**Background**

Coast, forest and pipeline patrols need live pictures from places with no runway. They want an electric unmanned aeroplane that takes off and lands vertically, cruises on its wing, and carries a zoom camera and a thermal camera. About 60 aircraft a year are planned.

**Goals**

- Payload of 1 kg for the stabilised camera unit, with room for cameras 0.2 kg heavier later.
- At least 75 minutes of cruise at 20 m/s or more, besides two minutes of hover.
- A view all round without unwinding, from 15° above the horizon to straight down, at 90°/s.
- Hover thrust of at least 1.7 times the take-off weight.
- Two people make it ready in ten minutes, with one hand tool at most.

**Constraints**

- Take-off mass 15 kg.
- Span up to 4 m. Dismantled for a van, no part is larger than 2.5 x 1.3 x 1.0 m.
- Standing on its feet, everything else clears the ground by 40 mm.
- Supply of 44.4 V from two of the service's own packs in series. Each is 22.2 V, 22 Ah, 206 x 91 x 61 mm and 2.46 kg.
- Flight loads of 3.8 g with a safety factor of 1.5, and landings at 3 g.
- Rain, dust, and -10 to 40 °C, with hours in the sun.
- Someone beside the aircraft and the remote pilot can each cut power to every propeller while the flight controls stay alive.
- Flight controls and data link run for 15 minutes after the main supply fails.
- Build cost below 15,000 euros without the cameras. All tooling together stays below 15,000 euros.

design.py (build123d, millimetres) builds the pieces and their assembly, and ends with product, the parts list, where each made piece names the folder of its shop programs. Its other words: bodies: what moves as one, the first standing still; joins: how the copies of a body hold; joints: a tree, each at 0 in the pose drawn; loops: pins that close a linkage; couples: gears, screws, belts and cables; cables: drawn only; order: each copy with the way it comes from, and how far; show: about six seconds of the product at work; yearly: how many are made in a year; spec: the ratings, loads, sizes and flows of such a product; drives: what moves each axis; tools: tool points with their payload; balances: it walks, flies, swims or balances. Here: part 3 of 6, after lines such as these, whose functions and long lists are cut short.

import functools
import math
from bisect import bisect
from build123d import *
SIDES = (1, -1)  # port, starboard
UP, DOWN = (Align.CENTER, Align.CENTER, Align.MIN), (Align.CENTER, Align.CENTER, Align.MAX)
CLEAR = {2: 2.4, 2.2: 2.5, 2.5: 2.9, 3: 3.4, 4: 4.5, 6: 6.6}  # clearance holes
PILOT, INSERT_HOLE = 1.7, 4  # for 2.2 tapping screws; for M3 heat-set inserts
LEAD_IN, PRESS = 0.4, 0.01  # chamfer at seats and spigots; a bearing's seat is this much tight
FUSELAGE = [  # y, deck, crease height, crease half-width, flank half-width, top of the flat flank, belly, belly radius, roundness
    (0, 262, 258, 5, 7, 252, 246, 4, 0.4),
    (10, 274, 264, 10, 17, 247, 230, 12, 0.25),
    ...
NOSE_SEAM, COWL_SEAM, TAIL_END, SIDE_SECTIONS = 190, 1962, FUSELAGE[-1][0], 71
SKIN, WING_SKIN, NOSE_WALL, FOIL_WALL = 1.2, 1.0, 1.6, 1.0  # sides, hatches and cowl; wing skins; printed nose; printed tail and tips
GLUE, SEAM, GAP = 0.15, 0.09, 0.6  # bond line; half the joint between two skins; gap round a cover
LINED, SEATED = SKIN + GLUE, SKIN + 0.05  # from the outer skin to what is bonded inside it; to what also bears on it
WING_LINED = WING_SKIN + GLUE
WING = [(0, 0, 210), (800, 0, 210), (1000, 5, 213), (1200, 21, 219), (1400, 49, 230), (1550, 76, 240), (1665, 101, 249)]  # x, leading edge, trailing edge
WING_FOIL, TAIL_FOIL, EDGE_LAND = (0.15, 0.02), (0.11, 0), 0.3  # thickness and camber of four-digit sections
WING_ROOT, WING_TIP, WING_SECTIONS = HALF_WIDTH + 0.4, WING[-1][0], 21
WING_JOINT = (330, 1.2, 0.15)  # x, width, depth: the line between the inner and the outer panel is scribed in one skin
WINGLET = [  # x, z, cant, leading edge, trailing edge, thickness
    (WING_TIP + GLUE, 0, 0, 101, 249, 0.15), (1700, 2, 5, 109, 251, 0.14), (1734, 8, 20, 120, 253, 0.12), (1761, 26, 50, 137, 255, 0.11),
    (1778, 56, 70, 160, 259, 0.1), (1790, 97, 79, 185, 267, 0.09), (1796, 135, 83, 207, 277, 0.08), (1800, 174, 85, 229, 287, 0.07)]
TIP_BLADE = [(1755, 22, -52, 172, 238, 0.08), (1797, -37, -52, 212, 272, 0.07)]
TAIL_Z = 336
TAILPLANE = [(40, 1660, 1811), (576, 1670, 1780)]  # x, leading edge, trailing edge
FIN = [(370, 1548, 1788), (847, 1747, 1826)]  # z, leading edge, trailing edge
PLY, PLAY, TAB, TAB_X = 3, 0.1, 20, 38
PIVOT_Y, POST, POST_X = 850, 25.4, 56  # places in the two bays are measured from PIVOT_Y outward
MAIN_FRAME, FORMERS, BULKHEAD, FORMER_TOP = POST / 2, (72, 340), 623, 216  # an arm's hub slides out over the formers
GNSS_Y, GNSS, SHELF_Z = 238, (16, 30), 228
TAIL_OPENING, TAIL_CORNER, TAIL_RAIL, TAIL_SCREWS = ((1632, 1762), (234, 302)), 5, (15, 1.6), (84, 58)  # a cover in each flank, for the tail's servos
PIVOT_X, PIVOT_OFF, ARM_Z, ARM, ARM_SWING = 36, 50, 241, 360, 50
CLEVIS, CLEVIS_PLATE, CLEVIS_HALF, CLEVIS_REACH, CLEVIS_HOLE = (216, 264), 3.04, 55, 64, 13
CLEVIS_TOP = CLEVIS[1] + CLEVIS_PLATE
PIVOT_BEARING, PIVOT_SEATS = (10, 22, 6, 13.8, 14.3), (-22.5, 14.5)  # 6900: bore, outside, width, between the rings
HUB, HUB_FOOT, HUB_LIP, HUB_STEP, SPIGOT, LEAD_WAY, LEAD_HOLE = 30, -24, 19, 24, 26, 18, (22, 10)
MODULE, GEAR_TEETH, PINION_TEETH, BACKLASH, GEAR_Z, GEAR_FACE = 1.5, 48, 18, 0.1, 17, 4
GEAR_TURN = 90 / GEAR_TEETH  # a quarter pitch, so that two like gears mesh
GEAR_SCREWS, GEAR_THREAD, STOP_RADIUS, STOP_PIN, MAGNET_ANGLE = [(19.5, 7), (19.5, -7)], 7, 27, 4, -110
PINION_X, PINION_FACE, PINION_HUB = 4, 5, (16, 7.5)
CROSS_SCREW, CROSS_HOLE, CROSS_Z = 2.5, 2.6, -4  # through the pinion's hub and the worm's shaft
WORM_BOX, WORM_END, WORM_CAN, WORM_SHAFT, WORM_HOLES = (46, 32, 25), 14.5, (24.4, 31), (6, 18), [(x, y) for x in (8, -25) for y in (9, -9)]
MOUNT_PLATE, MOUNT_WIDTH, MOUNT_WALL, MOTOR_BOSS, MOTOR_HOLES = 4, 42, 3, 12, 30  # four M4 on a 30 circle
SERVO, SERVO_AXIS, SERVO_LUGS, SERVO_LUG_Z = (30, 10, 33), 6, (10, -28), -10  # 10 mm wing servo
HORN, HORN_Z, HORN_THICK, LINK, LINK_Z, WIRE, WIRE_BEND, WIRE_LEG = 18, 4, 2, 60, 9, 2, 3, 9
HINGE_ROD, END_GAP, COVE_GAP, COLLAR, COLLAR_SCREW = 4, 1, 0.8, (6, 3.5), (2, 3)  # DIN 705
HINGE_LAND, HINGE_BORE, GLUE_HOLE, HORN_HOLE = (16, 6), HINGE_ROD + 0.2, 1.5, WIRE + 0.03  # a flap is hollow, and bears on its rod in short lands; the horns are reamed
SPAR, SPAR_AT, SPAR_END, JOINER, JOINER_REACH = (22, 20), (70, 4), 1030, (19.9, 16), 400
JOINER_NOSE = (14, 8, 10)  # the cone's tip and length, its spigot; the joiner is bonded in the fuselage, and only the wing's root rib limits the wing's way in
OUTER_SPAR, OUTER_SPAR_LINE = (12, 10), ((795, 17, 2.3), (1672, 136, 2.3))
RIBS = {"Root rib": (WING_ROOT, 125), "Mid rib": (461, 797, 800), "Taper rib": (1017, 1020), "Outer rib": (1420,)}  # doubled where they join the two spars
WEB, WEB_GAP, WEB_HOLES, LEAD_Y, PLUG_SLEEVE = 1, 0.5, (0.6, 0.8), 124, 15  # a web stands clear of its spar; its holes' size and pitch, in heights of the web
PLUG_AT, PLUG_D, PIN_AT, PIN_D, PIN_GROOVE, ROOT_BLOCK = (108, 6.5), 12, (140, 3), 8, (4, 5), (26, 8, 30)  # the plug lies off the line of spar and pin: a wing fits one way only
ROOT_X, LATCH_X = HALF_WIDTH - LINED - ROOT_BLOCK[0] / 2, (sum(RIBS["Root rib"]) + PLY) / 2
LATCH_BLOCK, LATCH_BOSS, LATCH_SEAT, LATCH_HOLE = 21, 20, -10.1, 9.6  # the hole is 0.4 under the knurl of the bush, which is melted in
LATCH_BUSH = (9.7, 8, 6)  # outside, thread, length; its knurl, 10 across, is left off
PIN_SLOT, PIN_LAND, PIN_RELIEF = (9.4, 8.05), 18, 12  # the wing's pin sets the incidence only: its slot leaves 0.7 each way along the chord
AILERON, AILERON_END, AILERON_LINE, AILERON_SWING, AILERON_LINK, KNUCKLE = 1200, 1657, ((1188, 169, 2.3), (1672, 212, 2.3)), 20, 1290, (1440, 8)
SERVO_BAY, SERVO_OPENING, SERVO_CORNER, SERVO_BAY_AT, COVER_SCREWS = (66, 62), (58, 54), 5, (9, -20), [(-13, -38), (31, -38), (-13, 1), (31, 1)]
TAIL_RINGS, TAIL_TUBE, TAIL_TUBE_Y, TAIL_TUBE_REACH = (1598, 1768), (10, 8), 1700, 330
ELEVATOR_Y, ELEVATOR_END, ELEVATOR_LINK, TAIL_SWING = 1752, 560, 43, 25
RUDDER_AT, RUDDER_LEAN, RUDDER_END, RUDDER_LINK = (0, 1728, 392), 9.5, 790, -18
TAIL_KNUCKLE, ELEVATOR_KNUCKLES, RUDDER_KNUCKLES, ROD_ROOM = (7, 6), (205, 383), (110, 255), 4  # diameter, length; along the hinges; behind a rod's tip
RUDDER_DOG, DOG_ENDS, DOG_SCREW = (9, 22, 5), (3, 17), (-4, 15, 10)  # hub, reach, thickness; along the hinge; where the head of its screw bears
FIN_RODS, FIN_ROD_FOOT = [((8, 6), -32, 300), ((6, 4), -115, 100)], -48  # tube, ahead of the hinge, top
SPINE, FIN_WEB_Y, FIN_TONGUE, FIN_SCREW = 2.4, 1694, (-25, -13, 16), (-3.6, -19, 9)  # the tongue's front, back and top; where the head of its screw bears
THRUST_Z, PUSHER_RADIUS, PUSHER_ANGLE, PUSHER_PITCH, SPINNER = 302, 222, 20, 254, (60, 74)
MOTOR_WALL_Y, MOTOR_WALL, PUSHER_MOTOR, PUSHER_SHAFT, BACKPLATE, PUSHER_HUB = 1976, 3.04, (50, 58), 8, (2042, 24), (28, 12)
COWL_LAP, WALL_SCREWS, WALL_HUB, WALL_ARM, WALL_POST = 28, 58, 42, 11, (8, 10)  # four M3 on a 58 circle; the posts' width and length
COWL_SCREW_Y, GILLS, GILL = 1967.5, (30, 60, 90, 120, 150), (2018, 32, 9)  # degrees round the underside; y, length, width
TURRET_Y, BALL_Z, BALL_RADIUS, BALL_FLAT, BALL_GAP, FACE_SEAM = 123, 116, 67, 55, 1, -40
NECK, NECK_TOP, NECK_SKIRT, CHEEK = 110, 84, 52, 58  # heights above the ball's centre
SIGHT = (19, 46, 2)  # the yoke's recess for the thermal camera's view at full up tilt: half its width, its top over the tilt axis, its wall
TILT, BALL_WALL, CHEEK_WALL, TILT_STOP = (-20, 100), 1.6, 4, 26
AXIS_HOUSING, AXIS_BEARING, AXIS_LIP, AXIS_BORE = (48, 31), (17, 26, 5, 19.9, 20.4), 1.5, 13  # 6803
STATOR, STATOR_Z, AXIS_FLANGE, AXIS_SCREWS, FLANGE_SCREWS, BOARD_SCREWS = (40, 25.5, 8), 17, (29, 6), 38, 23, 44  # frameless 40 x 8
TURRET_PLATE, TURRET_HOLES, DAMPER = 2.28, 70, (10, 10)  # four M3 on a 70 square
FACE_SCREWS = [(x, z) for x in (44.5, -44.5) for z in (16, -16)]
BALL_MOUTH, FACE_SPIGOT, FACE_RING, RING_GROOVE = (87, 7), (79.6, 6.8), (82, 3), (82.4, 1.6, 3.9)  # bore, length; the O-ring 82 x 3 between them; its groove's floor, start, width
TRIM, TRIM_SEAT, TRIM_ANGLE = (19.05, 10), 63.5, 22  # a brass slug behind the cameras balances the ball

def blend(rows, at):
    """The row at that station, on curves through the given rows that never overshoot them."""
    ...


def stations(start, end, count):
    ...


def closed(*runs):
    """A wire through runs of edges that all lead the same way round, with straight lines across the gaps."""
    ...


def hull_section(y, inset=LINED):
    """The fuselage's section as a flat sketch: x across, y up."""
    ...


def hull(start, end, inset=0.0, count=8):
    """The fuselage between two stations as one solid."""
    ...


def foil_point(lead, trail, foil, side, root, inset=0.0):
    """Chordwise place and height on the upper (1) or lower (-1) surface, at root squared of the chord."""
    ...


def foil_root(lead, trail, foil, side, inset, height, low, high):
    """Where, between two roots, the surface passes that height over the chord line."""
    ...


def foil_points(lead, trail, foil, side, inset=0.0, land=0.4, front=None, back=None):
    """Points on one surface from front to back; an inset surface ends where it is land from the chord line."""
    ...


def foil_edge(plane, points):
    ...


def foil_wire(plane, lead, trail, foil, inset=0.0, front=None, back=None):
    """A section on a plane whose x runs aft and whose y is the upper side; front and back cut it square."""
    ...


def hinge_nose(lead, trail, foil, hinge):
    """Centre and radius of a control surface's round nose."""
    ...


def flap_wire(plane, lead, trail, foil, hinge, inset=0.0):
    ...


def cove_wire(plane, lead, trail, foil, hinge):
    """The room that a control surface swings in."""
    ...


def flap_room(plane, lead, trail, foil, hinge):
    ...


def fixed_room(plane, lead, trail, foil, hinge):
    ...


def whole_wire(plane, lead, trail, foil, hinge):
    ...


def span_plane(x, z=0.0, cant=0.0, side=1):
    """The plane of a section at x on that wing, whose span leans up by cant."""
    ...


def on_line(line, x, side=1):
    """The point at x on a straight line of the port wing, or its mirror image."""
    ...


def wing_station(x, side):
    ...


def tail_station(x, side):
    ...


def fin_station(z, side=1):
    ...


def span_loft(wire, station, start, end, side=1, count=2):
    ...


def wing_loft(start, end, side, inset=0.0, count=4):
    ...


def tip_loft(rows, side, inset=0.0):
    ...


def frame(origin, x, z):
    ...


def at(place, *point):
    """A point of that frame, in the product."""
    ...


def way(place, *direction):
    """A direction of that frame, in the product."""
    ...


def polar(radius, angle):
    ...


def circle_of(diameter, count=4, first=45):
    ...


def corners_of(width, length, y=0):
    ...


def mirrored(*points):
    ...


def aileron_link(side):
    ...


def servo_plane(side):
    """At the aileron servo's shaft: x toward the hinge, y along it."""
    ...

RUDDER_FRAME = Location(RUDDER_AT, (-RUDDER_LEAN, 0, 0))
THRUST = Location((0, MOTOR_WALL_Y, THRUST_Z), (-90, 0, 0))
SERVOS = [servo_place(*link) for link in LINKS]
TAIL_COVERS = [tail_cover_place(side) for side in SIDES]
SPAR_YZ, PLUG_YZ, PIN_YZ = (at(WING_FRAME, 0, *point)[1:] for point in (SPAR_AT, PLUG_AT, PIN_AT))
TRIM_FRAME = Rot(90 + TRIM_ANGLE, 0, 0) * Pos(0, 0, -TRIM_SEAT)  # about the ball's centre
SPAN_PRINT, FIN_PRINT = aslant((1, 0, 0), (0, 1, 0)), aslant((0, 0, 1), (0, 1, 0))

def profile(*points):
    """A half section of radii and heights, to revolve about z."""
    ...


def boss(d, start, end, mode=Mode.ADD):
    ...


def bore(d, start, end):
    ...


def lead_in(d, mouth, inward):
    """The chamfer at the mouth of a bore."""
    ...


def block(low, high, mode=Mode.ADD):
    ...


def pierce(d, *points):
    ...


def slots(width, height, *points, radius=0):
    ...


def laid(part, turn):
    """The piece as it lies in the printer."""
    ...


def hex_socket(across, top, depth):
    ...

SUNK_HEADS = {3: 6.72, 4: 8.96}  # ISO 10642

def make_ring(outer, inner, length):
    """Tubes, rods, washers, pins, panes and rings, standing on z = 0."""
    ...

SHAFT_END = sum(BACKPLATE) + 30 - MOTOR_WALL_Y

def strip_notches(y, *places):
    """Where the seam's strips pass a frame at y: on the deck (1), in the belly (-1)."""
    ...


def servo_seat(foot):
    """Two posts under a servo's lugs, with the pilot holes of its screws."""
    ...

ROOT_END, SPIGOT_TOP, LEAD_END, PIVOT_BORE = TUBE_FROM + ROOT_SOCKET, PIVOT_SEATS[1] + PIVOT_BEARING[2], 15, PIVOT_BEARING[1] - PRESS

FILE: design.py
def gear_outline(teeth):
    """Involute teeth of 20 degrees, the first on +x."""
    pitch = MODULE * teeth / 2
    base, tip, root = pitch * math.cos(math.radians(20)), pitch + MODULE, pitch - 1.25 * MODULE

    def involute(radius):
        angle = math.acos(min(base / radius, 1))
        return math.tan(angle) - angle

    def flank(k, side, radius):
        half = (math.pi * MODULE / 2 - BACKLASH) / (2 * pitch) + involute(pitch) - involute(radius)
        return polar(radius, 360 * k / teeth + side * math.degrees(half))

    radii = stations(max(base, root), tip, 3)
    runs = []
    for k in range(teeth):
        runs += [[Edge.make_three_point_arc(*(flank(k, -1, r) for r in radii))], [Edge.make_three_point_arc(*(flank(k, 1, r) for r in radii[::-1]))]]
        if root < base:
            runs.append([Edge.make_line(flank(k, 1, root), flank(k + 1, -1, root))])
    return Face(closed(*runs))


GEAR_WINDOWS, GEAR_WINDOW, MAGNET = [polar(23, angle) for angle in (110, 62, -66)], 13, (6, 3)
GEAR_BORE, PINION_BORE, MAGNET_HOLE, STOP_SLOT = SPIGOT + 0.04, WORM_SHAFT[0] + 0.02, MAGNET[0] + 0.1, STOP_PIN + 0.4


def make_arm_gear():
    with BuildPart() as gear:
        extrude(gear_outline(GEAR_TEETH), amount=GEAR_FACE, dir=(0, 0, 1))
        Hole(GEAR_BORE / 2)
        lead_in(GEAR_BORE, (0, 0, 0), (0, 0, 1))
        with BuildSketch(Plane.XY.rotated((0, 0, -GEAR_TURN))):
            SlotArc(Edge.make_circle(STOP_RADIUS, start_angle=180 - ARM_SWING / 2, end_angle=180 + ARM_SWING / 2), STOP_SLOT)
            with Locations(*GEAR_WINDOWS):
                Circle(GEAR_WINDOW / 2)
            with Locations(polar(STOP_RADIUS, MAGNET_ANGLE)):
                Circle(MAGNET_HOLE / 2)
        extrude(amount=GEAR_FACE, mode=Mode.SUBTRACT)
        with Locations(*(Rot(0, 0, -GEAR_TURN) * Pos(x, y, GEAR_FACE) for x, y in GEAR_SCREWS)):
            CounterSinkHole(CLEAR[3] / 2, SUNK_HEADS[3] / 2, GEAR_FACE, 90)
    return gear.part


def make_pinion():
    d, long = PINION_HUB
    with BuildPart() as pinion:
        extrude(gear_outline(PINION_TEETH), amount=PINION_FACE, dir=(0, 0, 1))
        Cylinder(d / 2, long, align=DOWN)
        Hole(PINION_BORE / 2)
        lead_in(PINION_BORE, (0, 0, PINION_FACE), (0, 0, -1))
        bore(CROSS_HOLE, (0, 0, CROSS_Z), (d, 0, CROSS_Z))
        bore(CROSS_SCREW, (0, 0, CROSS_Z), (-d, 0, CROSS_Z))
    return pinion.part


PIN_HEAD, PIN_THREAD, PIN_WAY, PIN_KEY = (17, 2), 14, 5, (6, 5)  # a 6 key in its head holds the pin while its screw is turned
PIN_PROFILE = [  # heights from the arm's middle
    (0, CLEVIS_TOP - ARM_Z + PIN_HEAD[1]), (PIN_HEAD[0] / 2 - 0.5, CLEVIS_TOP - ARM_Z + PIN_HEAD[1]), (PIN_HEAD[0] / 2, CLEVIS_TOP - ARM_Z + PIN_HEAD[1] - 0.5),
    (PIN_HEAD[0] / 2, CLEVIS_TOP - ARM_Z), (CLEVIS_HOLE / 2 - 0.015, CLEVIS_TOP - ARM_Z), (CLEVIS_HOLE / 2 - 0.015, SPIGOT_TOP), (PIVOT_BEARING[0] / 2, SPIGOT_TOP),
    (PIVOT_BEARING[0] / 2, CLEVIS[0] - ARM_Z - 2), (PIVOT_BEARING[0] / 2 - 0.5, CLEVIS[0] - ARM_Z - 2.5), (3, CLEVIS[0] - ARM_Z - 2.5),
    (3, CLEVIS[0] - ARM_Z - 2.5 + PIN_THREAD), (0, CLEVIS[0] - ARM_Z - 2.5 + PIN_THREAD)]
BUSH_FOOT = CLEVIS[0] - CLEVIS_PLATE - ARM_Z
BUSH_PROFILE = [
    (CLEAR[6] / 2, BUSH_FOOT - PIN_HEAD[1]), (PIN_HEAD[0] / 2, BUSH_FOOT - PIN_HEAD[1]), (PIN_HEAD[0] / 2, BUSH_FOOT), (CLEVIS_HOLE / 2 - 0.015, BUSH_FOOT),
    (CLEVIS_HOLE / 2 - 0.015, PIVOT_SEATS[0] - 0.3), (CLEVIS_HOLE / 2 - 0.315, PIVOT_SEATS[0]), (PIVOT_BEARING[0] / 2 + 0.02, PIVOT_SEATS[0]),
    (PIVOT_BEARING[0] / 2 + 0.02, BUSH_FOOT), (CLEAR[6] / 2, BUSH_FOOT)]
SPACER_TUBE, SPACER_LENGTH = (13, 10.2), PIVOT_SEATS[1] - PIVOT_SEATS[0] - PIVOT_BEARING[2]


def make_pivot_pin():
    with BuildPart() as pin:
        revolve(profile(*PIN_PROFILE), Axis.Z)
        Hole(PIN_WAY / 2)
        hex_socket(PIN_KEY[0], PIN_PROFILE[0][1], PIN_KEY[1])
    return pin.part

def make_pivot_bush():
    with BuildPart() as bush:
        revolve(profile(*BUSH_PROFILE), Axis.Z)
    return bush.part


def make_pivot_spacer():
    return make_ring(*SPACER_TUBE, SPACER_LENGTH)


# ---------------------------------------------------------------- wing, built in its own frame
def skin_wire(x, side, face):
    plane, lead, trail, foil, hinge = wing_station(x, side)
    runs = []
    for inset in (0, WING_SKIN):
        first = foil_root(lead, trail, foil, face, inset, SEAM, 0.2, 0)
        last = foil_root(lead, trail, foil, face, inset, SEAM, 0.55, 1) if inset else 1
        runs.append([foil_point(lead, trail, foil, face, root, inset) for root in stations(first, last, 17)])
    corner = plane.from_local_coords((trail, face * SEAM))
    outer, inner = foil_edge(plane, runs[0]), foil_edge(plane, runs[1][::-1])
    return closed([outer, Edge.make_line(outer @ 1, corner)], [inner])


def aileron_notch(side):
    """Where the skins stop for the aileron and its spar, seen from above."""
    with BuildSketch() as notch:
        corners = [on_line(AILERON_LINE, x, side) - Vector(0, SPAR_LIP) for x in (AILERON, WING_TIP + 12)]
        Polygon(*((p.X, p.Y) for p in corners), (corners[1].X, 290), (corners[0].X, 290), align=None)
        fillet(notch.vertices().sort_by(Axis.Y)[0], 3.5)
    return notch.sketch


SPAR_LIP, SPAR_WEB, SPAR_BLOCK = 9, 15, 12  # ahead of the aileron's hinge: the skins' edge, the spar's face; the spar's end block
SPAR_CHANNELS = [(AILERON + 4, AILERON_LINK - 10), (AILERON_LINK + 10, RIBS["Outer rib"][0] - 4), (KNUCKLE[0] + 8, AILERON_END - 4)]  # it is solid at the horn, the rib and the knuckle


def servo_opening(side, size, radius):
    with BuildSketch(servo_plane(side)) as opening:
        with Locations(SERVO_BAY_AT):
            RectangleRounded(*size, radius)
    return opening.sketch


def joint_line(face, count=17):
    """The floor of the scribed line, in the wing's section."""
    return [foil_point(*blend(WING, WING_JOINT[0]), WING_FOIL, face, root, WING_JOINT[2]) for root in stations(0.12, 0.98, count)]


def make_wing_skin(side, face):
    """face 1: the upper skin; -1: the lower."""
    with BuildPart() as skin:
        add(Solid.make_loft([skin_wire(x, side, face) for x in stations(WING_ROOT, WING_TIP, WING_SECTIONS)]))
        extrude(aileron_notch(side), amount=30, both=True, mode=Mode.SUBTRACT)
        with BuildSketch(span_plane(WING_JOINT[0], side=side)):
            with BuildLine():
                floor = Spline(*joint_line(face))
                Polyline(floor @ 1, (floor @ 1) + Vector(0, 30 * face), (floor @ 0) + Vector(0, 30 * face), floor @ 0)
            make_face()
        extrude(amount=WING_JOINT[1] / 2, both=True, mode=Mode.SUBTRACT)
        if face < 0:
            extrude(servo_opening(side, SERVO_OPENING, SERVO_CORNER), amount=30, both=True, mode=Mode.SUBTRACT)
            bore(LATCH_BOSS + GAP, (side * LATCH_X, PIN_AT[0], -30), (side * LATCH_X, PIN_AT[0], 0))
    return skin.part


def make_rib(name):
    x, last = RIBS[name][0], RIBS[name][-1]
    lead, trail = blend(WING, last + PLY)[0], blend(WING, x)[1]
    back = on_line(AILERON_LINE, x).Y - SPAR_WEB - GLUE if x > AILERON else trail - 28
    with BuildPart() as rib:
        with BuildSketch():
            add(Face(foil_wire(Plane.XY, lead, trail, WING_FOIL, WING_LINED, back=back)))
            if x < SPAR_END:
                pierce(SPAR[0] + 0.2, SPAR_AT)
            if name == "Root rib":
                pierce(PLUG_D + 0.2, PLUG_AT)
                with Locations(PIN_AT):
                    SlotOverall(*(size + GAP for size in PIN_SLOT), mode=Mode.SUBTRACT)
                pierce(16, (36, 3))
                pierce(7, (LEAD_Y, 3))
            else:
                with Locations(tuple(on_line(OUTER_SPAR_LINE, last + PLY / 2 * (x > AILERON)))[1:]):
                    SlotOverall(OUTER_SPAR[0] + 1.2, OUTER_SPAR[0] + 0.2, mode=Mode.SUBTRACT)
                slots(18, 10, (LEAD_Y if x < AILERON else 138, 3), radius=4.5)
        extrude(amount=PLY)
    return rib.part


def web_line(bay, start, end, short=0):
    """A web's ends, seen from above; the bays are counted from the root."""
    ribs = sorted(x for places in RIBS.values() for x in places)
    first, last = [(a + PLY, b) for a, b in zip(ribs, ribs[1:]) if b - a > PLY][bay]
    return Vector(first + GLUE, start), Vector(last - GLUE - short, end)


def beside(tube, y, side=1):
    return y + side * (tube[0] / 2 + WEB_GAP + WEB / 2)


WEBS = {  # They join the two skins to a box, and leave no panel that buckles below 4 g. The first three stand in two like bays
    **{name: web_line(1, y, y) for name, y in (("Front spar web", beside(SPAR, SPAR_AT[0], -1)), ("Middle web", 96), ("Rear web", 136))},
    **{name: web_line(3, y, y) for name, y in (("Splice spar web", beside(SPAR, SPAR_AT[0])), ("Splice web", 135))},
    "Outer spar web": web_line(4, *(beside(OUTER_SPAR, on_line(OUTER_SPAR_LINE, x).Y) for x in (RIBS["Taper rib"][1] + PLY, RIBS["Outer rib"][0]))),
    "Outer middle web": web_line(4, 96, 110, 194), "Outer rear web": web_line(4, 143, 148, 236)}


def make_web(name):
    """x runs along it, y up."""
    start, end = WEBS[name]

    def edge(face):
        points = [start + (end - start) * t for t in stations(0, 1, 5)]
        return [((p - start).length, face * min(face * foil_points(*blend(WING, p.X), WING_FOIL, face, WING_LINED, front=p.Y + WEB / 2 * s)[0].Y for s in SIDES)) for p in points]

    with BuildPart() as web:
        with BuildSketch():
            with BuildLine():
                upper, lower = Spline(*edge(1)), Spline(*edge(-1))
                for t in (0, 1):
                    Line(upper @ t, lower @ t)
            make_face()
            high = min((upper @ t - lower @ t).length for t in (0, 1))
            count = int((end - start).length / (WEB_HOLES[1] * high)) - 1
            pierce(round(WEB_HOLES[0] * high), *((upper @ t + lower @ t) / 2 for t in stations(0, 1, count + 2)[1:-1]))
        extrude(amount=WEB)
    return web.part


PIN_BAR, PIN_FOOT, PIN_TIP = 7.938, ROOT_X - ROOT_BLOCK[0] / 2, LATCH_X + 11  # 5/16 inch bright bar, flush with the root block's inner face
WING_PIN_PROFILE = [  # its tip is a cone, which lifts the latch
    (0, PIN_TIP), (1.5, PIN_TIP), (PIN_BAR / 2, PIN_TIP - 5), (PIN_BAR / 2, LATCH_X + PIN_GROOVE[1] / 2), (PIN_GROOVE[0] / 2, LATCH_X + PIN_GROOVE[1] / 2),
    (PIN_GROOVE[0] / 2, LATCH_X - PIN_GROOVE[1] / 2), (PIN_BAR / 2, LATCH_X - PIN_GROOVE[1] / 2), (PIN_BAR / 2, PIN_FOOT + LEAD_IN), (PIN_BAR / 2 - LEAD_IN, PIN_FOOT), (0, PIN_FOOT)]


def make_wing_pin():
    with BuildPart() as pin:
        revolve(profile(*WING_PIN_PROFILE), Axis.Z)
    return pin.part


def make_joiner_nose():
    tip, long, spigot = JOINER_NOSE
    seat = JOINER[1] / 2 - 0.05
    with BuildPart() as nose:
        revolve(profile((seat - 1.5, -spigot), (seat, -spigot), (seat, 0), (JOINER[0] / 2 - 0.1, 0), (tip / 2, long), (tip / 2 - 1.5, long), (seat - 1.5, 0)), Axis.Z)
    return nose.part


def make_root_block():
    """Between the main frames and behind the rear one; x = 0 is its middle."""
    wide, web, high = ROOT_BLOCK
    low, top = SPAR_YZ[1] - high / 2, SPAR_YZ[1] + high / 2
    with BuildPart() as root:
        block((-web / 2, PIVOT_Y - MAIN_FRAME - PLY, low), (web / 2, PLUG_YZ[0], top))
        block((-web / 2, PLUG_YZ[0], PIN_YZ[1] - 6), (web / 2, PIN_YZ[0], PIN_YZ[1] + 7))
        block((-wide / 2, PIVOT_Y - MAIN_FRAME + PLAY, low), (wide / 2, PIVOT_Y + MAIN_FRAME - PLAY, top))
        for (y, z), d in ((PLUG_YZ, PLUG_SLEEVE + 5), (PIN_YZ, PIN_D + 7)):
            boss(d, (-wide / 2, y, z), (wide / 2, y, z))
        for (y, z), d in ((SPAR_YZ, SPAR[0]), (PLUG_YZ, PLUG_SLEEVE), (PIN_YZ, PIN_D)):
            bore(d + 0.1, (-wide, y, z), (wide, y, z))
    return root.part


LATCH_HALF = RIBS["Root rib"][1] - LATCH_X - GLUE


def make_latch_block():
    """Between the root ribs; x = 0 is its middle. The plunger's knob hangs under the wing, and stands out until the wing is home"""
    y, z = PIN_AT
    with BuildPart() as latch:
        section = Face(foil_wire(span_plane(0), *WING[0][1:], WING_FOIL, WING_LINED, y - LATCH_BLOCK / 2, y + LATCH_BLOCK / 2))
        extrude(section, amount=LATCH_HALF, both=True)
        boss(LATCH_BOSS, (0, y, LATCH_SEAT), (0, y, 0))
        with BuildSketch(Plane.YZ):
            with Locations(PIN_AT):
                SlotOverall(*PIN_SLOT)
        extrude(amount=LATCH_HALF, both=True, mode=Mode.SUBTRACT)
        for side in SIDES:
            bore(PIN_RELIEF, (side * LATCH_HALF, y, z), (side * PIN_LAND / 2, y, z))
        bore(LATCH_HOLE, (0, y, LATCH_SEAT), (0, y, LATCH_SEAT + LATCH_BUSH[2] + 1))
        bore(4.5, (0, y, LATCH_SEAT), (0, y, z))
    return latch.part


def hinge_bore(d, side, start, end):
    bore(d, on_line(AILERON_LINE, start, side), on_line(AILERON_LINE, end, side))


def link_horn():
    """A horn in its hinge's frame."""
    with BuildSketch(Plane.XY.offset(HORN_Z + HORN_THICK - LINK_Z)) as horn:
        Polygon((0, -4), (HORN, -3), (HORN, 3), (0, 4), align=None)
        with Locations((HORN, 0)):
            Circle(3)
        pierce(HORN_HOLE, (HORN, 0))
    return extrude(horn.sketch, amount=-HORN_THICK, mode=Mode.PRIVATE)


def hollow_flap(room, lands):
    """Leaves a land in the nose at each of these frames, whose z is the hinge and whose y runs aft; the powder runs out behind them."""
    with BuildPart(mode=Mode.PRIVATE) as hollow:
        add(room)
        with Locations(*lands):
            block((-15, -15, -HINGE_LAND[0] / 2), (15, HINGE_LAND[1], HINGE_LAND[0] / 2), Mode.SUBTRACT)
    add(hollow.part, mode=Mode.SUBTRACT)


def glue_holes(lands):
    """Epoxy goes in here, once the flap is on its rod."""
    with Locations(*lands):
        bore(GLUE_HOLE, (0, 0, 0), (15, 0, 0))


def make_aileron(side):
    """It turns on its rod, dry."""
    start, end = AILERON + END_GAP, AILERON_END - END_GAP
    lands = [frame(on_line(AILERON_LINE, x, side), (0, 0, -side), way(aileron_link(side), 0, 0, 1)) for x in (start + 4, AILERON_LINK - 4, KNUCKLE[0] - 7, KNUCKLE[0] + 7, end - 4)]
    with BuildPart() as aileron:
        add(span_loft(flap_wire, wing_station, start, end, side, 7))
        hollow_flap(span_loft(flap_room, wing_station, start - 1, end + 1, side, 7), lands)
        add(aileron_link(side) * link_horn())
        with Locations(frame(on_line(AILERON_LINE, KNUCKLE[0], side), (0, 0, -1), way(aileron_link(side), 0, 0, 1))):
            block((-15, -side * 15, -KNUCKLE[1] / 2 - 0.5), (15, side * 5, KNUCKLE[1] / 2 + 0.5), Mode.SUBTRACT)
        hinge_bore(HINGE_BORE, side, AILERON - 5, WING_TIP + 5)
    return laid(aileron.part, SPAN_PRINT)


def make_aileron_spar(side):
    def inside(plane, lead, trail, foil, hinge):
        return foil_wire(plane, lead, trail, foil, WING_LINED, hinge - SPAR_WEB, hinge + 7)

    def lips(plane, lead, trail, foil, hinge):
        return foil_wire(plane, lead, trail, foil, 0, hinge - SPAR_LIP + GLUE)

    def channel(plane, lead, trail, foil, hinge):
        return foil_wire(plane, lead, trail, foil, WING_LINED + SKIN, hinge - SPAR_WEB - 1, hinge - hinge_nose(lead, trail, foil, hinge)[1] - COVE_GAP - SKIN)

    with BuildPart() as spar:
        add(span_loft(inside, wing_station, AILERON - SPAR_BLOCK, WING_TIP, side, 7))
        add(span_loft(lips, wing_station, AILERON + 4, WING_TIP, side, 7))
        add(span_loft(cove_wire, wing_station, AILERON, AILERON_END, side, 7), mode=Mode.SUBTRACT)
        for ends in SPAR_CHANNELS:
            add(span_loft(channel, wing_station, *ends, side, 4), mode=Mode.SUBTRACT)
        with Locations(frame(on_line(AILERON_LINE, KNUCKLE[0], side), (0, 0, -1), way(aileron_link(side), 0, 0, 1))):
            Cylinder(4, KNUCKLE[1])
            block((-2.5, -side * 9, -KNUCKLE[1] / 2), (2.5, 0, KNUCKLE[1] / 2))
        with Locations(aileron_link(side)):  # the horn swings here
            block((3, -9, -5.8), (15, 9, -2.2), Mode.SUBTRACT)
        hinge_bore(HINGE_ROD + 0.15, side, AILERON - SPAR_BLOCK + 2, WING_TIP + 1)
    return laid(spar.part, SPAN_PRINT)


def bay_block(side, low, high, mode=Mode.ADD):
    """A box given toward the hinge, along it from the pushrod, and up from the servo's middle."""
    with Locations(Location(servo_plane(side))):
        block(*((x, y, -side * z) for x, y, z in (low, high)), mode)


def bay_point(side, x, y, z):
    return servo_plane(side).from_local_coords((x, y, -side * z))


def make_servo_bay(side):
    with BuildPart() as bay:
        extrude(servo_opening(side, SERVO_BAY, 6), amount=30, both=True)
        add(wing_loft(AILERON_LINK - 70, AILERON_LINK + 30, side, WING_LINED), mode=Mode.INTERSECT)
        with BuildPart(mode=Mode.SUBTRACT):  # a flange, and walls round the servo and the screws
            bay_block(side, (-40, -70, -6.5), (60, 30, 30))
            bay_block(side, (-16, -44, -7), (34, 4.5, 0), Mode.SUBTRACT)
            bay_block(side, (-8, -44, -7), (26, -LINK_Z, 6.6), Mode.SUBTRACT)
            bay_block(side, (-15, -21, -7), (33, -15, 5), Mode.SUBTRACT)
        bay_block(side, (-SERVO_AXIS - 0.15, -LINK_Z - SERVO[2] - 0.15, -30), (SERVO[0] - SERVO_AXIS + 0.15, -LINK_Z + 0.15, SERVO[1] / 2), Mode.SUBTRACT)
        bay_block(side, (-SERVO_LUGS[0] - 3.3, -LINK_Z + SERVO_LUG_Z - 0.15, -30), (-SERVO_LUGS[1] + 3.3, -LINK_Z + SERVO_LUG_Z + 2.15, 3.3), Mode.SUBTRACT)
        bay_block(side, (-9.5, -LINK_Z + 0.15, -30), (9.5, 2.5, SERVO[1] / 2), Mode.SUBTRACT)  # the arm swings here
        bay_block(side, (4, -60, -30), (12, -40, 3), Mode.SUBTRACT)  # the lead goes inboard
        for x, y in COVER_SCREWS:
            bore(PILOT, bay_point(side, x, y, -30), bay_point(side, x, y, 0))
    return bay.part


def make_servo_cover(side):
    with BuildPart() as cover:
        extrude(servo_opening(side, [size - GAP for size in SERVO_OPENING], SERVO_CORNER), amount=30, both=True)
        bay_block(side, (-40, -70, -SERVO[1] / 2), (60, 30, 40), Mode.SUBTRACT)
        add(wing_loft(AILERON_LINK - 70, AILERON_LINK + 30, side), mode=Mode.INTERSECT)
        with BuildPart(mode=Mode.SUBTRACT):
            add(wing_loft(AILERON_LINK - 70, AILERON_LINK + 30, side, WING_LINED))
            for x in (-3, 19):  # two ribs press on the servo
                bay_block(side, (x, -39, -30), (x + 2, -12, 0), Mode.SUBTRACT)
        for x, y in COVER_SCREWS:
            seat = cover_seat(side, x, y)
            boss(6, seat, seat + Vector(0, 0, 1))
            bore(CLEAR[2.2], seat, seat + Vector(0, 0, 6))
        bay_block(side, (-9.5, -6, -30), (9.5, -2, 0), Mode.SUBTRACT)
    return cover.part


def cover_seat(side, x, y):
    """Where the head of a cover screw bears, just proud of the lower skin."""
    point = bay_point(side, x, y, 0)
    return Vector(point.X, point.Y, round(foil_points(*blend(WING, abs(point.X)), WING_FOIL, -1, front=point.Y)[0].Y - 0.4, 1))


def make_winglet(side):
    reach = OUTER_SPAR_LINE[1][0]
    spar_start, spar_end = (on_line(OUTER_SPAR_LINE, x, side) for x in (WING_TIP - 20, reach))
    with BuildPart() as winglet:
        add(tip_loft(WINGLET, side))
        add(tip_loft(TIP_BLADE, side))
        with BuildPart(mode=Mode.SUBTRACT):  # hollow
            add(tip_loft(WINGLET, side, FOIL_WALL))
            block((0, 0, -50), (side * (reach + 2), 300, 50), Mode.SUBTRACT)
            block((0, 0, WINGLET[-2][1]), (side * 1900, 300, 200), Mode.SUBTRACT)
        spigot = Face(foil_wire(*wing_station(WING_TIP + 1, side)[:4], WING_LINED, back=on_line(AILERON_LINE, WING_TIP).Y - SPAR_WEB - 2))
        extrude(spigot, amount=11, dir=(spar_start - spar_end).normalized())
        bore(OUTER_SPAR[0] + 0.3, spar_start, spar_end + (spar_end - spar_start).normalized() * 5)  # it slides on the spar's end
        for front, back in ((112, 124), (146, 189)):  # the powder runs out here
            extrude(Face(foil_wire(*wing_station(WING_TIP + 10, side)[:4], 3.5, front, back)), amount=24, dir=(-side, 0, 0), mode=Mode.SUBTRACT)
    return winglet.part


# ---------------------------------------------------------------- tail
def knuckles(places):
    """They stand out of a cove, and bear the hinge rod; z of each place is the hinge, and y runs aft."""
    d, long = TAIL_KNUCKLE
    with Locations(*places):
        Cylinder(d / 2, long)
        block((-2.5, -8, -long / 2), (2.5, 0, long / 2))


def knuckle_notches(places):
    d, long = TAIL_KNUCKLE
    with Locations(*places):
        block((-15, -15, -long / 2 - END_GAP), (15, d / 2 + COVE_GAP, long / 2 + END_GAP), Mode.SUBTRACT)


def elevator_places(side, spans):
    return [frame((side * x, ELEVATOR_Y, TAIL_Z), (0, 0, -1), (1, 0, 0)) for x in spans]


def rudder_places(heights):
    return [RUDDER_FRAME * Pos(0, 0, z) for z in heights]


ELEVATOR_ROD = (3, ELEVATOR_END + 9)  # its ends


def make_tailplane(side):
    root, tip = TAILPLANE[0][0], TAILPLANE[1][0]
    with BuildPart() as plane:
        add(span_loft(whole_wire, tail_station, root, tip, side))
        with BuildPart(mode=Mode.SUBTRACT):  # hollow, with a web and three collars for the tube
            add(span_loft(fixed_room, tail_station, root + 1, tip - 1.5, side))
            for x, thick in ((58, 18), (200, 3), (TAIL_TUBE_REACH - 8, 4)):
                block((side * x, TAIL_TUBE_Y - 9, 0), (side * (x + thick), TAIL_TUBE_Y + 9, 500), Mode.SUBTRACT)
            block((0, TAIL_TUBE_Y - 0.5, 0), (side * tip, TAIL_TUBE_Y + 0.5, 500), Mode.SUBTRACT)
        add(span_loft(cove_wire, tail_station, root - 1, ELEVATOR_END + END_GAP, side), mode=Mode.SUBTRACT)
        knuckles(elevator_places(side, ELEVATOR_KNUCKLES))
        add(hull(TAILPLANE[0][1] - 20, TAILPLANE[0][2] + 20, -GLUE), mode=Mode.SUBTRACT)
        bore(TAIL_TUBE[0] + 0.2, (0, TAIL_TUBE_Y, TAIL_Z), (side * (TAIL_TUBE_REACH + ROD_ROOM), TAIL_TUBE_Y, TAIL_Z))
        bore(HINGE_ROD + 0.25, (0, ELEVATOR_Y, TAIL_Z), (side * (ELEVATOR_ROD[1] + ROD_ROOM), ELEVATOR_Y, TAIL_Z))
    return laid(plane.part, SPAN_PRINT)


def make_elevator(side):
    """Only the double land at its root is bonded to the rod; the others slide on it."""
    root, bonded = TAILPLANE[0][0], elevator_places(side, (68, 83))
    with BuildPart() as elevator:
        add(span_loft(flap_wire, tail_station, root, ELEVATOR_END, side, 7))
        hollow_flap(span_loft(flap_room, tail_station, root - 1, ELEVATOR_END + 1, side), bonded + elevator_places(side, (*ELEVATOR_KNUCKLES, ELEVATOR_END - 7)))
        knuckle_notches(elevator_places(side, ELEVATOR_KNUCKLES))
        add(hull(TAILPLANE[0][1] - 20, TAILPLANE[0][2] + 20, -2), mode=Mode.SUBTRACT)
        bore(HINGE_BORE, (0, ELEVATOR_Y, TAIL_Z), (side * (ELEVATOR_END + 1), ELEVATOR_Y, TAIL_Z))
        glue_holes(bonded)
    return laid(elevator.part, SPAN_PRINT)


RUDDER_ROD = (-44, (RUDDER_END + 9 - RUDDER_AT[2]) / math.cos(math.radians(RUDDER_LEAN)))  # its ends, along the hinge


def make_fin():
    root, tip = FIN[0][0], FIN[1][0]
    with BuildPart() as fin:
        add(span_loft(whole_wire, fin_station, root, tip))
        with BuildPart(mode=Mode.SUBTRACT):  # hollow, with a web and collars for each rod
            add(span_loft(fixed_room, fin_station, root + 1, tip - 1.5))
            with Locations(RUDDER_FRAME):
                for (d, hole), y, top in FIN_RODS:
                    block((-20, y - 0.5, -30), (20, y + 0.5, top), Mode.SUBTRACT)
                    for z in (-4, top / 2, top - 8):
                        block((-20, y - d / 2 - 3, z), (20, y + d / 2 + 3, z + (12 if z < 0 else 3)), Mode.SUBTRACT)
                block((-20, FIN_TONGUE[0] - 2, -4), (20, FIN_TONGUE[1] + 2, FIN_TONGUE[2] + 2), Mode.SUBTRACT)
        add(span_loft(cove_wire, fin_station, root - 1, RUDDER_END + END_GAP), mode=Mode.SUBTRACT)
        knuckles(rudder_places(RUDDER_KNUCKLES))
        add(hull(FIN[0][1] - 10, FIN[0][2] + 30, -GLUE, 10), mode=Mode.SUBTRACT)
        with Locations(RUDDER_FRAME):  # it slides onto the rods, and one screw holds it to the tail frame's tongue
            for (d, hole), y, top in FIN_RODS:
                bore(d + 0.25, (0, y, -30), (0, y, top + 1))
            block((-SPINE / 2 - 0.15, FIN_TONGUE[0] - 0.3, -30), (SPINE / 2 + 0.15, FIN_TONGUE[1] + 0.3, FIN_TONGUE[2] + 0.5), Mode.SUBTRACT)
            for d, start, end in ((4.8, -20, FIN_SCREW[0]), (CLEAR[2.2], -20, 0), (PILOT, 0, 7)):
                bore(d, (start, *FIN_SCREW[1:]), (end, *FIN_SCREW[1:]))
            bore(HINGE_ROD + 0.25, (0, 0, 0), (0, 0, RUDDER_ROD[1] + ROD_ROOM))
    return laid(fin.part, FIN_PRINT)


def dog_outline(play=0.0):
    hub, reach, thick = RUDDER_DOG
    with BuildSketch(mode=Mode.PRIVATE) as dog:
        Circle(hub / 2 + play)
        Rectangle(thick + 2 * play, reach + play, align=(Align.CENTER, Align.MIN))
    return dog.sketch


def make_rudder():
    """It slides onto its rod with the fin, and is turned by the dog in its root."""
    root, (seat, *screw) = FIN[0][0], DOG_SCREW
    with BuildPart() as rudder:
        add(span_loft(flap_wire, fin_station, root, RUDDER_END))
        with BuildPart(mode=Mode.PRIVATE) as room:
            add(span_loft(flap_room, fin_station, root - 1, RUDDER_END + 1))
            with Locations(RUDDER_FRAME):
                block((-15, -15, -40), (15, RUDDER_DOG[1] + 1.5, DOG_ENDS[1] + 2), Mode.SUBTRACT)
        hollow_flap(room.part, rudder_places((*RUDDER_KNUCKLES, RUDDER_ROD[1] - 15)))
        knuckle_notches(rudder_places(RUDDER_KNUCKLES))
        add(hull(FIN[0][1] - 10, FIN[0][2] + 30, -2, 10), mode=Mode.SUBTRACT)
        extrude(RUDDER_FRAME * Pos(0, 0, DOG_ENDS[1] + 0.5) * dog_outline(GLUE), amount=-25, mode=Mode.SUBTRACT)
        with Locations(RUDDER_FRAME):
            bore(HINGE_BORE, (0, 0, -30), (0, 0, RUDDER_ROD[1]))
            bore(4.8, (-20, *screw), (seat, *screw))
            bore(CLEAR[2.2], (-20, *screw), (0, *screw))
            bore(CLEAR[2.2], (0, *screw), (-seat - 0.5, *screw))
    return laid(rudder.part, FIN_PRINT)


def make_rudder_dog():
    with BuildPart() as dog:
        extrude(Pos(0, 0, DOG_ENDS[0]) * dog_outline(), amount=DOG_ENDS[1] - DOG_ENDS[0])
        chamfer(dog.faces().sort_by(Axis.Z)[-1].edges(), LEAD_IN)
        bore(HINGE_ROD + 0.1, (0, 0, 0), (0, 0, DOG_ENDS[1]))
        bore(PILOT, (-10, *DOG_SCREW[1:]), (10, *DOG_SCREW[1:]))
    return dog.part


HORN_HUB = (-15, -3)  # its ends along the rod


def make_tail_horn():
    with BuildPart() as horn:
        boss(9, (0, 0, HORN_HUB[0]), (0, 0, HORN_HUB[1]))
        add(link_horn())
        bore(HINGE_ROD + 0.1, (0, 0, -20), (0, 0, 0))
    return horn.part


def make_pushrod():
    with BuildPart() as rod:
        with BuildLine(Plane.YZ) as path:
            FilletPolyline((-LINK / 2, -WIRE_LEG), (-LINK / 2, 0), (LINK / 2, 0), (LINK / 2, -WIRE_LEG), radius=WIRE_BEND)
        with BuildSketch(Plane.XY.offset(-WIRE_LEG)):
            with Locations((0, -LINK / 2)):
                Circle(WIRE / 2)
        sweep(path=path.line)
    return rod.part


def make_tail_frame():
    front, rear = TAIL_RINGS
    seat = RUDDER_LINK - LINK_Z + SERVO_LUG_Z
    with BuildPart() as tail:
        for y in TAIL_RINGS:
            with BuildSketch(Plane.XZ.offset(-y)):
                add(hull_section(y + 4))
            extrude(amount=-4)
            with BuildSketch(Plane.XZ.offset(-y)):
                add(hull_section(y + 4, 7))
                slots(5, 400, (0, 300))
                add(strip_notches(y + 4, 1, -1))
            extrude(amount=-4, mode=Mode.SUBTRACT)
        with BuildSketch(Plane.YZ):  # the spine
            Polygon(*(at(RUDDER_FRAME, 0, y, seat - 2)[1:] for y in (-121.5, 47.5)), (rear + 2, 240), (ELEVATOR_Y - 8, 240), (ELEVATOR_Y - 8, 296), (TAIL_TUBE_Y, 318), (front + 2, 328),
                    (front + 2, 372), align=None)
            pierce(22, (1754, 312))
        extrude(amount=SPINE / 2, both=True)
        with BuildSketch(Plane.XZ.offset(-FIN_WEB_Y)):  # a web takes the fin's side load to both flanks
            add(hull_section(FIN_WEB_Y + 2))
            add(strip_notches(FIN_WEB_Y + 2, 1), mode=Mode.SUBTRACT)
            slots(200, 300, (0, TAIL_Z - 150))
            slots(18, 19, *mirrored((19, 379.5)), radius=5)  # the rudder's pushrod passes here
            slots(34, 18, *mirrored((32, 354)), radius=8)
        extrude(amount=-2)
        with BuildPart():  # two rails in each flank join the rings, and carry the cover
            with Locations(*TAIL_COVERS):
                for v in SIDES:
                    block((-120, v * (TAIL_SCREWS[1] / 2 - 4), -TAIL_RAIL[1] - GLUE), (120, v * (TAIL_SCREWS[1] / 2 - 4 + TAIL_RAIL[0]), 1))
            add(hull(front + 2, rear + 2, LINED), mode=Mode.INTERSECT)
        with Locations(*TAIL_COVERS):
            for u, v in corners_of(*TAIL_SCREWS):
                boss(6, (u, v, -7), (u, v, 0))
                bore(PILOT, (u, v, -7), (u, v, 0))
        reach = blend(FUSELAGE, TAIL_TUBE_Y + 7)[3] - LINED - 0.2
        boss(TAIL_TUBE[0] + 4, (-reach, TAIL_TUBE_Y, TAIL_Z), (reach, TAIL_TUBE_Y, TAIL_Z))
        reach = ELEVATOR_LINK + HORN_HUB[0] - 0.3
        boss(9, (-reach, ELEVATOR_Y, TAIL_Z), (reach, ELEVATOR_Y, TAIL_Z))
        block((-reach + 4, ELEVATOR_Y, TAIL_Z - 1), (reach - 4, rear + 2, TAIL_Z + 1))
        with Locations(RUDDER_FRAME):
            for (d, hole), y, top in FIN_RODS:
                boss(d + 4, (0, y, FIN_ROD_FOOT - 4), (0, y, -7))
            block((-SPINE / 2, FIN_TONGUE[0], seat - 4), (SPINE / 2, FIN_TONGUE[1], FIN_TONGUE[2]))
            block((-SPINE / 2, FIN_RODS[0][1], seat - 4), (SPINE / 2, FIN_TONGUE[0], -7))
            bore(CLEAR[2.2], (-SPINE, *FIN_SCREW[1:]), (SPINE, *FIN_SCREW[1:]))
            boss(9, (0, 0, RUDDER_ROD[0] - 4), (0, 0, RUDDER_LINK + HORN_HUB[0] - 0.3))
        for servo in SERVOS[2:]:
            with Locations(servo):
                block((SERVO_AXIS - SERVO[0] - 0.3, -SERVO[1] / 2 - 0.3, -SERVO[2] - 0.3), (SERVO_AXIS + 0.3, SERVO[1] / 2 + 0.3, 0), Mode.SUBTRACT)
                servo_seat(-SERVO[2] - 1)
        bore(TAIL_TUBE[0] + 0.1, (-90, TAIL_TUBE_Y, TAIL_Z), (90, TAIL_TUBE_Y, TAIL_Z))
        bore(HINGE_ROD + 0.25, (-90, ELEVATOR_Y, TAIL_Z), (90, ELEVATOR_Y, TAIL_Z))
        with Locations(RUDDER_FRAME):
            for (d, hole), y, top in FIN_RODS:
                bore(d + 0.1, (0, y, FIN_ROD_FOOT), (0, y, 10))
            bore(HINGE_ROD + 0.25, (0, 0, RUDDER_ROD[0] - 0.3), (0, 0, -20))
    return tail.part


# ---------------------------------------------------------------- pusher
FRAME_END, COWL_SEAT = MOTOR_WALL_Y - MOTOR_WALL, blend(FUSELAGE, COWL_SCREW_Y)[3] + 0.4


def make_motor_frame():
    """A sleeve that laps inside both sides, and carries the motor's wall and the cowl"""
    start, (width, long) = COWL_SEAM - COWL_LAP, WALL_POST
    with BuildPart() as sleeve:
        add(hull(start, FRAME_END, LINED, 6))
        with BuildPart(mode=Mode.SUBTRACT):
            add(hull(start - 2, FRAME_END + 2, LINED + NOSE_WALL, 6))
            with BuildSketch(Plane(THRUST * Pos(0, 0, -MOTOR_WALL - long))):
                with PolarLocations(WALL_SCREWS / 2 + 8, 4, 45):
                    SlotCenterToCenter(16, width)
                with PolarLocations(COWL_SEAT, 2):
                    RectangleRounded(15, 7, 2)
            extrude(amount=2 * long, mode=Mode.SUBTRACT)
        with Locations(THRUST):
            for x, y in circle_of(WALL_SCREWS):
                bore(INSERT_HOLE, (x, y, 0), (x, y, -MOTOR_WALL - long))
        bore(PILOT, (-COWL_SEAT, COWL_SCREW_Y, THRUST_Z), (COWL_SEAT, COWL_SCREW_Y, THRUST_Z))
    return sleeve.part


def make_motor_wall():
    """A cross about the thrust line; the cooling air and the leads pass between its arms"""
    with BuildPart() as wall:
        with BuildSketch() as flat:
            Circle(WALL_HUB / 2)
            for angle in (45, -45):
                SlotOverall(WALL_SCREWS + WALL_POST[0] + 1, WALL_ARM, rotation=angle)
            fillet([v for v in flat.vertices() if abs(Vector(v).length - WALL_HUB / 2) < 0.1 and abs(v.Y) > 1], 3)
            pierce(MOTOR_BOSS, (0, 0))
            pierce(CLEAR[4], *circle_of(MOTOR_HOLES))
            pierce(CLEAR[3], *circle_of(WALL_SCREWS))
        extrude(amount=MOTOR_WALL)
    return wall.part


def make_cowl():
    y, long, wide = GILL
    with BuildPart() as cowl:
        add(hull(COWL_SEAM + SEAM, TAIL_END, 0, 10))
        add(hull(COWL_SEAM - 2, TAIL_END + 2, SKIN, 10), mode=Mode.SUBTRACT)
        for side in SIDES:
            boss(6, (side * (COWL_SEAT - 1.1), COWL_SCREW_Y, THRUST_Z), (side * COWL_SEAT, COWL_SCREW_Y, THRUST_Z))
        bore(CLEAR[2.2], (-COWL_SEAT, COWL_SCREW_Y, THRUST_Z), (COWL_SEAT, COWL_SCREW_Y, THRUST_Z))
        with BuildSketch(*(Plane(Location((0, y, THRUST_Z), (0, 90 + angle, 0))) for angle in GILLS)):  # the cooling air leaves here
            SlotOverall(long, wide, rotation=90)
        extrude(amount=50, mode=Mode.SUBTRACT)
    return cowl.part

BACKPLATE_PROFILE = [(PUSHER_SHAFT / 2 + 0.01, 0), (SPINNER[0] / 2, 0), (SPINNER[0] / 2, 2), (SPINNER[0] / 2 - 1.7, 2), (SPINNER[0] / 2 - 1.7, 4),
                     (10, 4), (10, BACKPLATE[1]), (PUSHER_SHAFT / 2 + 0.01, BACKPLATE[1])]
BACKPLATE_HOLES, BACKPLATE_HOLE = circle_of(40, 6, 30), 11
SPINNER_SEAT = SHAFT_END + MOTOR_WALL_Y - BACKPLATE[0]


def make_backplate():
    with BuildPart() as plate:
        revolve(profile(*BACKPLATE_PROFILE), Axis.Z)
        lead_in(2 * BACKPLATE_PROFILE[0][0], (0, 0, 0), (0, 0, 1))
        with Locations(*BACKPLATE_HOLES):
            Hole(BACKPLATE_HOLE / 2)
    return plate.part


def make_spinner():
    radius, long = SPINNER[0] / 2, SPINNER[1]
    with BuildPart() as spinner:
        with BuildSketch(Plane.XZ):
            with BuildLine():
                outer = Spline((radius, 2), (0.78 * radius, 0.56 * long), (4, long + 2), tangents=((0, 1), (-1, 0.4)))
                inner = Spline((radius - 1.6, 2), (0.78 * radius - 1.5, 0.55 * long), (6, long - 1.4), tangents=((0, 1), (-1, 0.6)))
                Line(outer @ 0, inner @ 0)
                Polyline(outer @ 1, (3, long + 2), (3, SPINNER_SEAT + 4), (CLEAR[3] / 2, SPINNER_SEAT + 4), (CLEAR[3] / 2, SPINNER_SEAT), (6, SPINNER_SEAT), inner @ 1)
            make_face()
        revolve(axis=Axis.Z)
        with BuildSketch(Plane.YZ):  # the blades pass here
            RectangleRounded(25, 2 * (BACKPLATE[1] + PUSHER_HUB[1] + 1), 4)
        extrude(amount=radius + 1, both=True, mode=Mode.SUBTRACT)
    return spinner.part


# ---------------------------------------------------------------- turret
BEARINGS_END, AXIS_SEAT = AXIS_LIP + 2 * AXIS_BEARING[2], (AXIS_BEARING[1] - PRESS) / 2
HOUSING_PROFILE = [  # pan and tilt share it: two bearings, then the stator
    (11.5, 0), (AXIS_HOUSING[0] / 2, 0), (AXIS_HOUSING[0] / 2, AXIS_HOUSING[1]), (STATOR[0] / 2 + 0.52, AXIS_HOUSING[1]), (STATOR[0] / 2 + 0.02, AXIS_HOUSING[1] - 0.5),
    (STATOR[0] / 2 + 0.02, STATOR_Z), (STATOR[0] / 2 - 1, STATOR_Z), (STATOR[0] / 2 - 1, BEARINGS_END + 0.5), (AXIS_SEAT + 0.5, BEARINGS_END + 0.5),
    (AXIS_SEAT, BEARINGS_END), (AXIS_SEAT, AXIS_LIP), (11.5, AXIS_LIP)]
CARRIER_HIGH = AXIS_LIP + AXIS_BEARING[2] + 0.5
STUB_TOP = CARRIER_HIGH + 1
CARRIER_PROFILE = [(11.5, 0), (22.5, 0), (22.5, CARRIER_HIGH), (AXIS_SEAT + 0.5, CARRIER_HIGH), (AXIS_SEAT, CARRIER_HIGH - 0.5), (AXIS_SEAT, AXIS_LIP), (11.5, AXIS_LIP)]
HOUSING_THREAD, BOARD_THREAD, SHAFT_TOP, CIRCLIP_GROOVE = 7, 6, AXIS_HOUSING[1] - 0.7, (16.2, 1.1)


def shaft_profile(top, groove):
    seat = AXIS_BEARING[0] / 2
    clip = [(seat, BEARINGS_END), (CIRCLIP_GROOVE[0] / 2, BEARINGS_END), (CIRCLIP_GROOVE[0] / 2, BEARINGS_END + CIRCLIP_GROOVE[1]), (seat, BEARINGS_END + CIRCLIP_GROOVE[1])]
    return [(AXIS_BORE / 2, -AXIS_FLANGE[1]), (AXIS_FLANGE[0] / 2, -AXIS_FLANGE[1]), (AXIS_FLANGE[0] / 2, -1), (9.7, -1), (9.7, AXIS_LIP), (seat, AXIS_LIP),
            *(clip if groove else []), (seat, top - 0.4), (seat - 0.4, top), (AXIS_BORE / 2, top)]


def make_axis_housing():
    with BuildPart() as housing:
        revolve(profile(*HOUSING_PROFILE), Axis.Z)
        for x, y in circle_of(AXIS_SCREWS):
            bore(3, (x, y, 0), (x, y, HOUSING_THREAD))
        for x, y in circle_of(BOARD_SCREWS, 3, 0):
            bore(2, (x, y, AXIS_HOUSING[1]), (x, y, AXIS_HOUSING[1] - BOARD_THREAD))
    return housing.part


def make_idle_carrier():
    with BuildPart() as carrier:
        revolve(profile(*CARRIER_PROFILE), Axis.Z)
        with Locations(*circle_of(AXIS_SCREWS)):
            Hole(1.5)
    return carrier.part


def make_axis_shaft(top=SHAFT_TOP, groove=True):
    with BuildPart() as shaft:
        revolve(profile(*shaft_profile(top, groove)), Axis.Z)
        for x, y in circle_of(FLANGE_SCREWS):
            bore(2.5, (x, y, -AXIS_FLANGE[1]), (x, y, -1))
    return shaft.part


def make_idle_stub():
    return make_axis_shaft(STUB_TOP, False)


def make_turret_plate():
    with BuildPart() as plate:
        with BuildSketch():
            for angle in (45, -45):
                SlotCenterToCenter(TURRET_HOLES * math.sqrt(2), 11, rotation=angle)
            Circle(AXIS_HOUSING[0] / 2 + 4)
            pierce(AXIS_FLANGE[0] + 1, (0, 0))
            pierce(CLEAR[3], *corners_of(TURRET_HOLES, TURRET_HOLES), *circle_of(AXIS_SCREWS))
        extrude(amount=TURRET_PLATE)
    return plate.part


YOKE_TOP, YOKE_FLANGE, CHEEK_SEAT = SHELF_Z - DAMPER[1] - AXIS_FLANGE[1] - BALL_Z, 3, BALL_FLAT - CHEEK_WALL + AXIS_FLANGE[1]


def make_yoke():
    """About the ball's centre."""
    room, inside = BALL_RADIUS + BALL_GAP, BALL_FLAT + BALL_GAP
    with BuildPart() as yoke:
        with BuildSketch(Plane.XZ):
            with BuildLine():
                cheek = CenterArc((0, 0), BALL_RADIUS, -30, 30)
                neck = Spline(cheek @ 1, (63, 34), (NECK / 2, 65), tangents=((0, 1), (0, 1)))
                Polyline(neck @ 1, (NECK / 2, NECK_TOP), (0, NECK_TOP), (0, (cheek @ 0).Y), cheek @ 0)
            make_face()
        revolve(axis=Axis.Z)
        with BuildSketch(Plane.YZ) as flank:
            Circle(CHEEK / 2)
            Rectangle(CHEEK, NECK_TOP, align=(Align.CENTER, Align.MIN))
            with Locations((0, NECK_SKIRT)):
                Rectangle(2 * BALL_RADIUS, NECK_TOP, align=(Align.CENTER, Align.MIN))
            fillet([v for v in flank.vertices() if abs(v.Y - NECK_SKIRT) < 0.1 and abs(v.X) < CHEEK], 12)
        extrude(amount=BALL_RADIUS + 1, both=True, mode=Mode.INTERSECT)
        with BuildPart(mode=Mode.SUBTRACT):  # room for the ball
            Sphere(room, rotation=(0, 90, 0))
            Box(2 * inside, 200, 200, mode=Mode.INTERSECT)
        with BuildPart(mode=Mode.SUBTRACT):  # the neck is a cup
            boss(NECK - 3.6, (0, 0, NECK_SKIRT + 2), (0, 0, NECK_TOP))
            Sphere(room + 2, mode=Mode.SUBTRACT)
            (wide, top, wall), up = SIGHT, Rot(TILT[0], 0, 0)
            with Locations(up):  # the recess keeps a wall toward the cup
                block((-wide - wall, -100, 0), (wide + wall, -40, top + wall), Mode.SUBTRACT)
        with Locations(up):
            block((-wide, -100, 0), (wide, -40, top), Mode.SUBTRACT)
        boss(35, (0, 0, room - 0.5), (0, 0, YOKE_TOP))
        bore(30, (0, 0, 0), (0, 0, YOKE_TOP - YOKE_FLANGE))
        boss(AXIS_BORE - 0.2, (0, 0, YOKE_TOP), (0, 0, YOKE_TOP + 2))
        bore(9, (0, 0, 0), (0, 0, YOKE_TOP + 2))
        for x, y in circle_of(FLANGE_SCREWS):
            bore(CLEAR[2.5], (x, y, YOKE_TOP - YOKE_FLANGE), (x, y, YOKE_TOP))
        bore(8, (0, 0, room + 9), (-20, 0, room + 9))  # the cable goes over the cup's floor and down the idle cheek
        bore(6, (-45, 0, 64), (-59, 0, 31))
        block((-inside + 1, -3, -3), (-inside - 5.5, 3, 33), Mode.SUBTRACT)
        for side in SIDES:
            with BuildSketch(Plane.YZ.offset(side * inside)):  # the flanges slide up into these seats
                with Locations((0, -20)):
                    SlotCenterToCenter(40, AXIS_FLANGE[0] + 0.2, rotation=90)
            extrude(amount=side * (CHEEK_SEAT - inside), mode=Mode.SUBTRACT)
            for y, z in circle_of(FLANGE_SCREWS):
                bore(CLEAR[2.5], (side * inside, y, z), (side * 70, y, z))
                bore(5, (side * (CHEEK_SEAT + YOKE_FLANGE), y, z), (side * 70, y, z))
        bore(3.1, (inside - 1, 0, TILT_STOP), (70, 0, TILT_STOP))
    return yoke.part


def make_ball_shell():
    with BuildPart() as shell:
        Sphere(BALL_RADIUS, rotation=(0, 90, 0))
        block((-BALL_FLAT, FACE_SEAM, -70), (BALL_FLAT, 70, 70), Mode.INTERSECT)
        with BuildPart(mode=Mode.SUBTRACT):
            Sphere(BALL_RADIUS - BALL_WALL, rotation=(0, 90, 0))
            block((CHEEK_WALL - BALL_FLAT, FACE_SEAM + 2, -70), (BALL_FLAT - CHEEK_WALL, 70, 70), Mode.INTERSECT)
            bore(BALL_MOUTH[0] + 4, (0, FACE_SEAM, 0), (0, FACE_SEAM + BALL_MOUTH[1], 0))
            with Locations(TRIM_FRAME):
                bore(TRIM[0] + 3, (0, 0, -10), (0, 0, TRIM[1] / 2))
            for x, z in FACE_SCREWS:  # the screws' holes are blind
                bore(6, (x, FACE_SEAM, z), (x, FACE_SEAM + 9.5, z))
        with Locations(TRIM_FRAME):
            bore(TRIM[0] + 0.2, (0, 0, 0), (0, 0, TRIM[1]))
        bore(BALL_MOUTH[0], (0, FACE_SEAM, 0), (0, FACE_SEAM + 10, 0))
        with Locations(Plane((0, FACE_SEAM, 0), z_dir=(0, 1, 0))):  # leads the O-ring in
            Cone(BALL_MOUTH[0] / 2 + 0.7, BALL_MOUTH[0] / 2, 1.4, align=UP, mode=Mode.SUBTRACT)
        bore(AXIS_FLANGE[0] + 1, (-70, 0, 0), (70, 0, 0))
        for side in SIDES:
            for y, z in circle_of(AXIS_SCREWS):
                bore(CLEAR[3], (side * 45, y, z), (side * 70, y, z))
                bore(6.2, (side * (BALL_FLAT - 1.8), y, z), (side * 70, y, z))
        for x, z in FACE_SCREWS:
            bore(PILOT, (x, FACE_SEAM, z), (x, FACE_SEAM + 8, z))
        with BuildSketch(Plane.YZ.offset(BALL_FLAT)):  # the stop pin runs here
            SlotArc(Edge.make_circle(TILT_STOP, start_angle=90 - TILT[1], end_angle=90 - TILT[0]), 3.5)
        extrude(amount=-2.3, mode=Mode.SUBTRACT)
    return shell.part


def make_stub_grommet():
    """Its inner half grips the cable; the outer half lets it bend away."""
    with BuildPart() as grommet:
        add(make_ring(AXIS_BORE, 3.5, AXIS_FLANGE[1] + STUB_TOP))
        bore(8, (0, 0, 0), (0, 0, AXIS_FLANGE[1]))
    return grommet.part


def make_trim_weight():
    return make_ring(TRIM[0], 0, TRIM[1])


FACE_SEAT, CAMERA_WALL, FACE_RIM, SPIGOT_RADIUS = FACE_SEAM - 2.5, 3, 52, BALL_MOUTH[0] / 2 - 0.2
